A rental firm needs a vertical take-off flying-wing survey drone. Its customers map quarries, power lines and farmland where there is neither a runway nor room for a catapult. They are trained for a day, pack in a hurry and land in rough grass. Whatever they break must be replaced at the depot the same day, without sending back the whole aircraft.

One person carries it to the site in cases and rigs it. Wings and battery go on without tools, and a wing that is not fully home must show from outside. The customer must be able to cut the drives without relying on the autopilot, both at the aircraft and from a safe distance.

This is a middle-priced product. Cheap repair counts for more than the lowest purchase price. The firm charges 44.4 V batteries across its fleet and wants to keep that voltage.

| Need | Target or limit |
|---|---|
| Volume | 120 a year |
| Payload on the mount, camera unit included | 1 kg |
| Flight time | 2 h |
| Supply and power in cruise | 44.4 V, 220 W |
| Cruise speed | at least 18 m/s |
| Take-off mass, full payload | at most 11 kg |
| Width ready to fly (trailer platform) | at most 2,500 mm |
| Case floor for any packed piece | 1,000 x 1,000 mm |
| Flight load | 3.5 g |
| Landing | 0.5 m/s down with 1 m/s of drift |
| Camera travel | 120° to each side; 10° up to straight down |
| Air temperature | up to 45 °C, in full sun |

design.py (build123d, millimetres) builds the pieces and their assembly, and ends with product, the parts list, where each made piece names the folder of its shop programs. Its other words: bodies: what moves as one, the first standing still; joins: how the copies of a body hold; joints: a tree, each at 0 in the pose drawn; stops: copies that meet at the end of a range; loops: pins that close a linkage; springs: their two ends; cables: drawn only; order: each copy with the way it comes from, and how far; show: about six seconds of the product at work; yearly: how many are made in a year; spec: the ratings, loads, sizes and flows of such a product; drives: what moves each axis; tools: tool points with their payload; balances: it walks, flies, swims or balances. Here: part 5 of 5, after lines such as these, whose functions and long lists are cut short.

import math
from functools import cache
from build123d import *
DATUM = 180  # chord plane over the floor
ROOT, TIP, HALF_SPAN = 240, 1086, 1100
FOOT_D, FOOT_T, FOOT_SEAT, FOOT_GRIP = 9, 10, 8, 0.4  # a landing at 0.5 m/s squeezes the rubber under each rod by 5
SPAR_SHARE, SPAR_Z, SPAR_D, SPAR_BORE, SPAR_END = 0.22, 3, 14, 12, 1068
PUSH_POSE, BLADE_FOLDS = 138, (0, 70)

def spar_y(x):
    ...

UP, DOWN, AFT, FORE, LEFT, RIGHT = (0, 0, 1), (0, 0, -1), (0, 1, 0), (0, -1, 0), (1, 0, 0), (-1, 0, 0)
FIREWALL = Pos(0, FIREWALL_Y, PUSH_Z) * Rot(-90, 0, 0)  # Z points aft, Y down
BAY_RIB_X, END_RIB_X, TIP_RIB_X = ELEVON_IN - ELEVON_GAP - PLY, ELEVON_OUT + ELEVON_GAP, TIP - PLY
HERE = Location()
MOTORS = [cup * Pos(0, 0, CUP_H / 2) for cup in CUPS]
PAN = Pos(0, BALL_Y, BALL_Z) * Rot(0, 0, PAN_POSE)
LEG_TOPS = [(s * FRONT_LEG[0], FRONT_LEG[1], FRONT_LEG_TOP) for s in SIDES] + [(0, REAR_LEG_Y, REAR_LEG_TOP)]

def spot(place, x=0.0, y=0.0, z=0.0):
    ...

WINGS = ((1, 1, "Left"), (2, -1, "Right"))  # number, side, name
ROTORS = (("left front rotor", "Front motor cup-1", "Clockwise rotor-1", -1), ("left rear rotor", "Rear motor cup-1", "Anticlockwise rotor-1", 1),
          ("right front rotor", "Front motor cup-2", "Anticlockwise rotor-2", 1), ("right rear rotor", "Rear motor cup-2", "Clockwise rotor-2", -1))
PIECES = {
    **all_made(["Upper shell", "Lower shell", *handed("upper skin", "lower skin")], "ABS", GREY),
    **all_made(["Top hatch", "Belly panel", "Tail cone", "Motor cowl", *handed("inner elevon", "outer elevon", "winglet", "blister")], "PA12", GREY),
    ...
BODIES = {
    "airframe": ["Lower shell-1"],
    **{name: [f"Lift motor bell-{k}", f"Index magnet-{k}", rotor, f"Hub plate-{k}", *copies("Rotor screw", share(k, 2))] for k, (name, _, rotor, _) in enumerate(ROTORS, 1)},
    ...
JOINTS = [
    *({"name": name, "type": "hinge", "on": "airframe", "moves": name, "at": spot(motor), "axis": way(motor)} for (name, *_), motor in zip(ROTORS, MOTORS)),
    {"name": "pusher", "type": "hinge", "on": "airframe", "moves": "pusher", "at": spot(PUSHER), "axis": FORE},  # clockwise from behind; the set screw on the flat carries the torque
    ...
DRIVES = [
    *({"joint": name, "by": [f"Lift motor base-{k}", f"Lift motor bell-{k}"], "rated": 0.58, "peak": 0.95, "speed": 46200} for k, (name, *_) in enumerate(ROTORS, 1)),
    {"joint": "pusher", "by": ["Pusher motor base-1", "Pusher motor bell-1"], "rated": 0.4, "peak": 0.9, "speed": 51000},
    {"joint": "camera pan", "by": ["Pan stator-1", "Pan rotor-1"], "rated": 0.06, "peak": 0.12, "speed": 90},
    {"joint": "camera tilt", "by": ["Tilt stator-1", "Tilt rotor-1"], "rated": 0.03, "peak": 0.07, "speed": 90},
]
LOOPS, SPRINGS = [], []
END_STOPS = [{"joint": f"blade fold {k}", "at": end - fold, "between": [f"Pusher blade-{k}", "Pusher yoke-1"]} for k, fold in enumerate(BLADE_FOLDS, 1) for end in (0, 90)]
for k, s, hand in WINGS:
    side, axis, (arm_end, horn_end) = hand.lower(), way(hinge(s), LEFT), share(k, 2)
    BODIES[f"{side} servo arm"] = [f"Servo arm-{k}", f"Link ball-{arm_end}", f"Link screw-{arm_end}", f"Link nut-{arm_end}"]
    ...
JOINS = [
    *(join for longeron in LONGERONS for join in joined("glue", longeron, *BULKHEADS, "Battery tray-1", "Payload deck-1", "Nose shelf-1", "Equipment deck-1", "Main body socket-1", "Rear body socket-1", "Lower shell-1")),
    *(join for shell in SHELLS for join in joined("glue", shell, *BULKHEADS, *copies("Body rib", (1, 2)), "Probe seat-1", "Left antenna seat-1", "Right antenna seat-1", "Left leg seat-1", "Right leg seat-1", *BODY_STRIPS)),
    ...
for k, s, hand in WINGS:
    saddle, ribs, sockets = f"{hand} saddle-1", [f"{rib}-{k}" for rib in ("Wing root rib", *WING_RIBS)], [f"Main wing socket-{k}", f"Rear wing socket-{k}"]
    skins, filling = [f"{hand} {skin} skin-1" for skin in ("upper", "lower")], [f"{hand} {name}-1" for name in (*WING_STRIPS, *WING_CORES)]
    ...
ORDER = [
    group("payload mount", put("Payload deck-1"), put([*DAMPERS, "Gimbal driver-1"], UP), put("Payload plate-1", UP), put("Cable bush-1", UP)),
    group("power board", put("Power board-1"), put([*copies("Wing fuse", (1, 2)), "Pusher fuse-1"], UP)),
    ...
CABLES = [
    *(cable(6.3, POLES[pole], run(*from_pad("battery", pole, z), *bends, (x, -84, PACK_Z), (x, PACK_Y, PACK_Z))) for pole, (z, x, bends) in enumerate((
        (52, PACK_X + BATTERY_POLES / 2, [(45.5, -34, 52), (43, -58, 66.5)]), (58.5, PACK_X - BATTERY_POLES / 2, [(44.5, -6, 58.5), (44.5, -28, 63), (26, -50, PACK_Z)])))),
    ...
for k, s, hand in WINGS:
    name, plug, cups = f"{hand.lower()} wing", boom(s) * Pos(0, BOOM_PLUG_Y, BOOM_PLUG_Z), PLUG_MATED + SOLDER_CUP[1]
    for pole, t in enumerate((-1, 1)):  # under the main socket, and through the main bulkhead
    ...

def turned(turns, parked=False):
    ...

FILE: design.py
product = {
    "name": "VTOL flying-wing survey drone",
    "yearly": 120,
    "pieces": PIECES,
    "bodies": BODIES,
    "joins": JOINS,
    "joints": JOINTS,
    "loops": LOOPS,
    "stops": END_STOPS,
    "springs": SPRINGS,
    "drives": DRIVES,
    "tools": [{"on": "Payload plate-1", "at": spot(PAN), "payload_kg": 1}],  # what the mount takes in all, the camera ball included
    "balances": True,
    "cables": CABLES,
    "order": ORDER,
    "show": [
        {"move": {**turned(4), "camera tilt": -45, "blade fold 2": -BLADE_FOLDS[1]}, "seconds": 1.2, "steady": True},
        {"move": {**turned(8, parked=True), "pusher": 1440, "left servo": 16, "right servo": 16}, "seconds": 1.2, "steady": True},
        {"move": {"pusher": 2880, "left servo": -30, "camera pan": 110}, "seconds": 1.3, "steady": True},
        {"move": {"pusher": 4320, "left servo": 16, "right servo": -30, "camera pan": -70, "camera tilt": -100}, "seconds": 1.5, "steady": True},
        {"move": {**turned(12), "left servo": 0, "right servo": 0, "camera pan": 0, "camera tilt": 0, "blade fold 2": 0}, "seconds": 1.2, "steady": True},
    ],
    "spec": {"size": [2 * HALF_SPAN, None, None], "grams": 8000, "volts": 44.4, "watts": 220, "run_hours": 2,
             "loads": [*({"on": cup, "newtons": 42, "way": UP, "at": spot(motor)} for (_, cup, _, _), motor in zip(ROTORS, MOTORS)),  # full thrust
                       *({"on": f"Bay rib-{k}", "newtons": 100, "way": UP, "at": spot(HERE, s * BAY_RIB_X, spar_y(BAY_RIB_X), SPAR_Z + SPAR_D / 2)} for k, s, _ in WINGS),  # a wing's lift at 3.5 g
                       *({"on": leg, "newtons": newtons, "way": [0.45, 0, 0.9], "at": spot(HERE, x, y, FOOT_T - DATUM)}  # a landing at 0.5 m/s, with 1 m/s of drift
                         for leg, newtons, (x, y, _) in (("Front leg-1", 310, LEG_TOPS[0]), ("Rear leg-1", 400, LEG_TOPS[2]))),
                       {"on": "Firewall-1", "newtons": 36, "way": FORE, "at": spot(FIREWALL)}]},
}
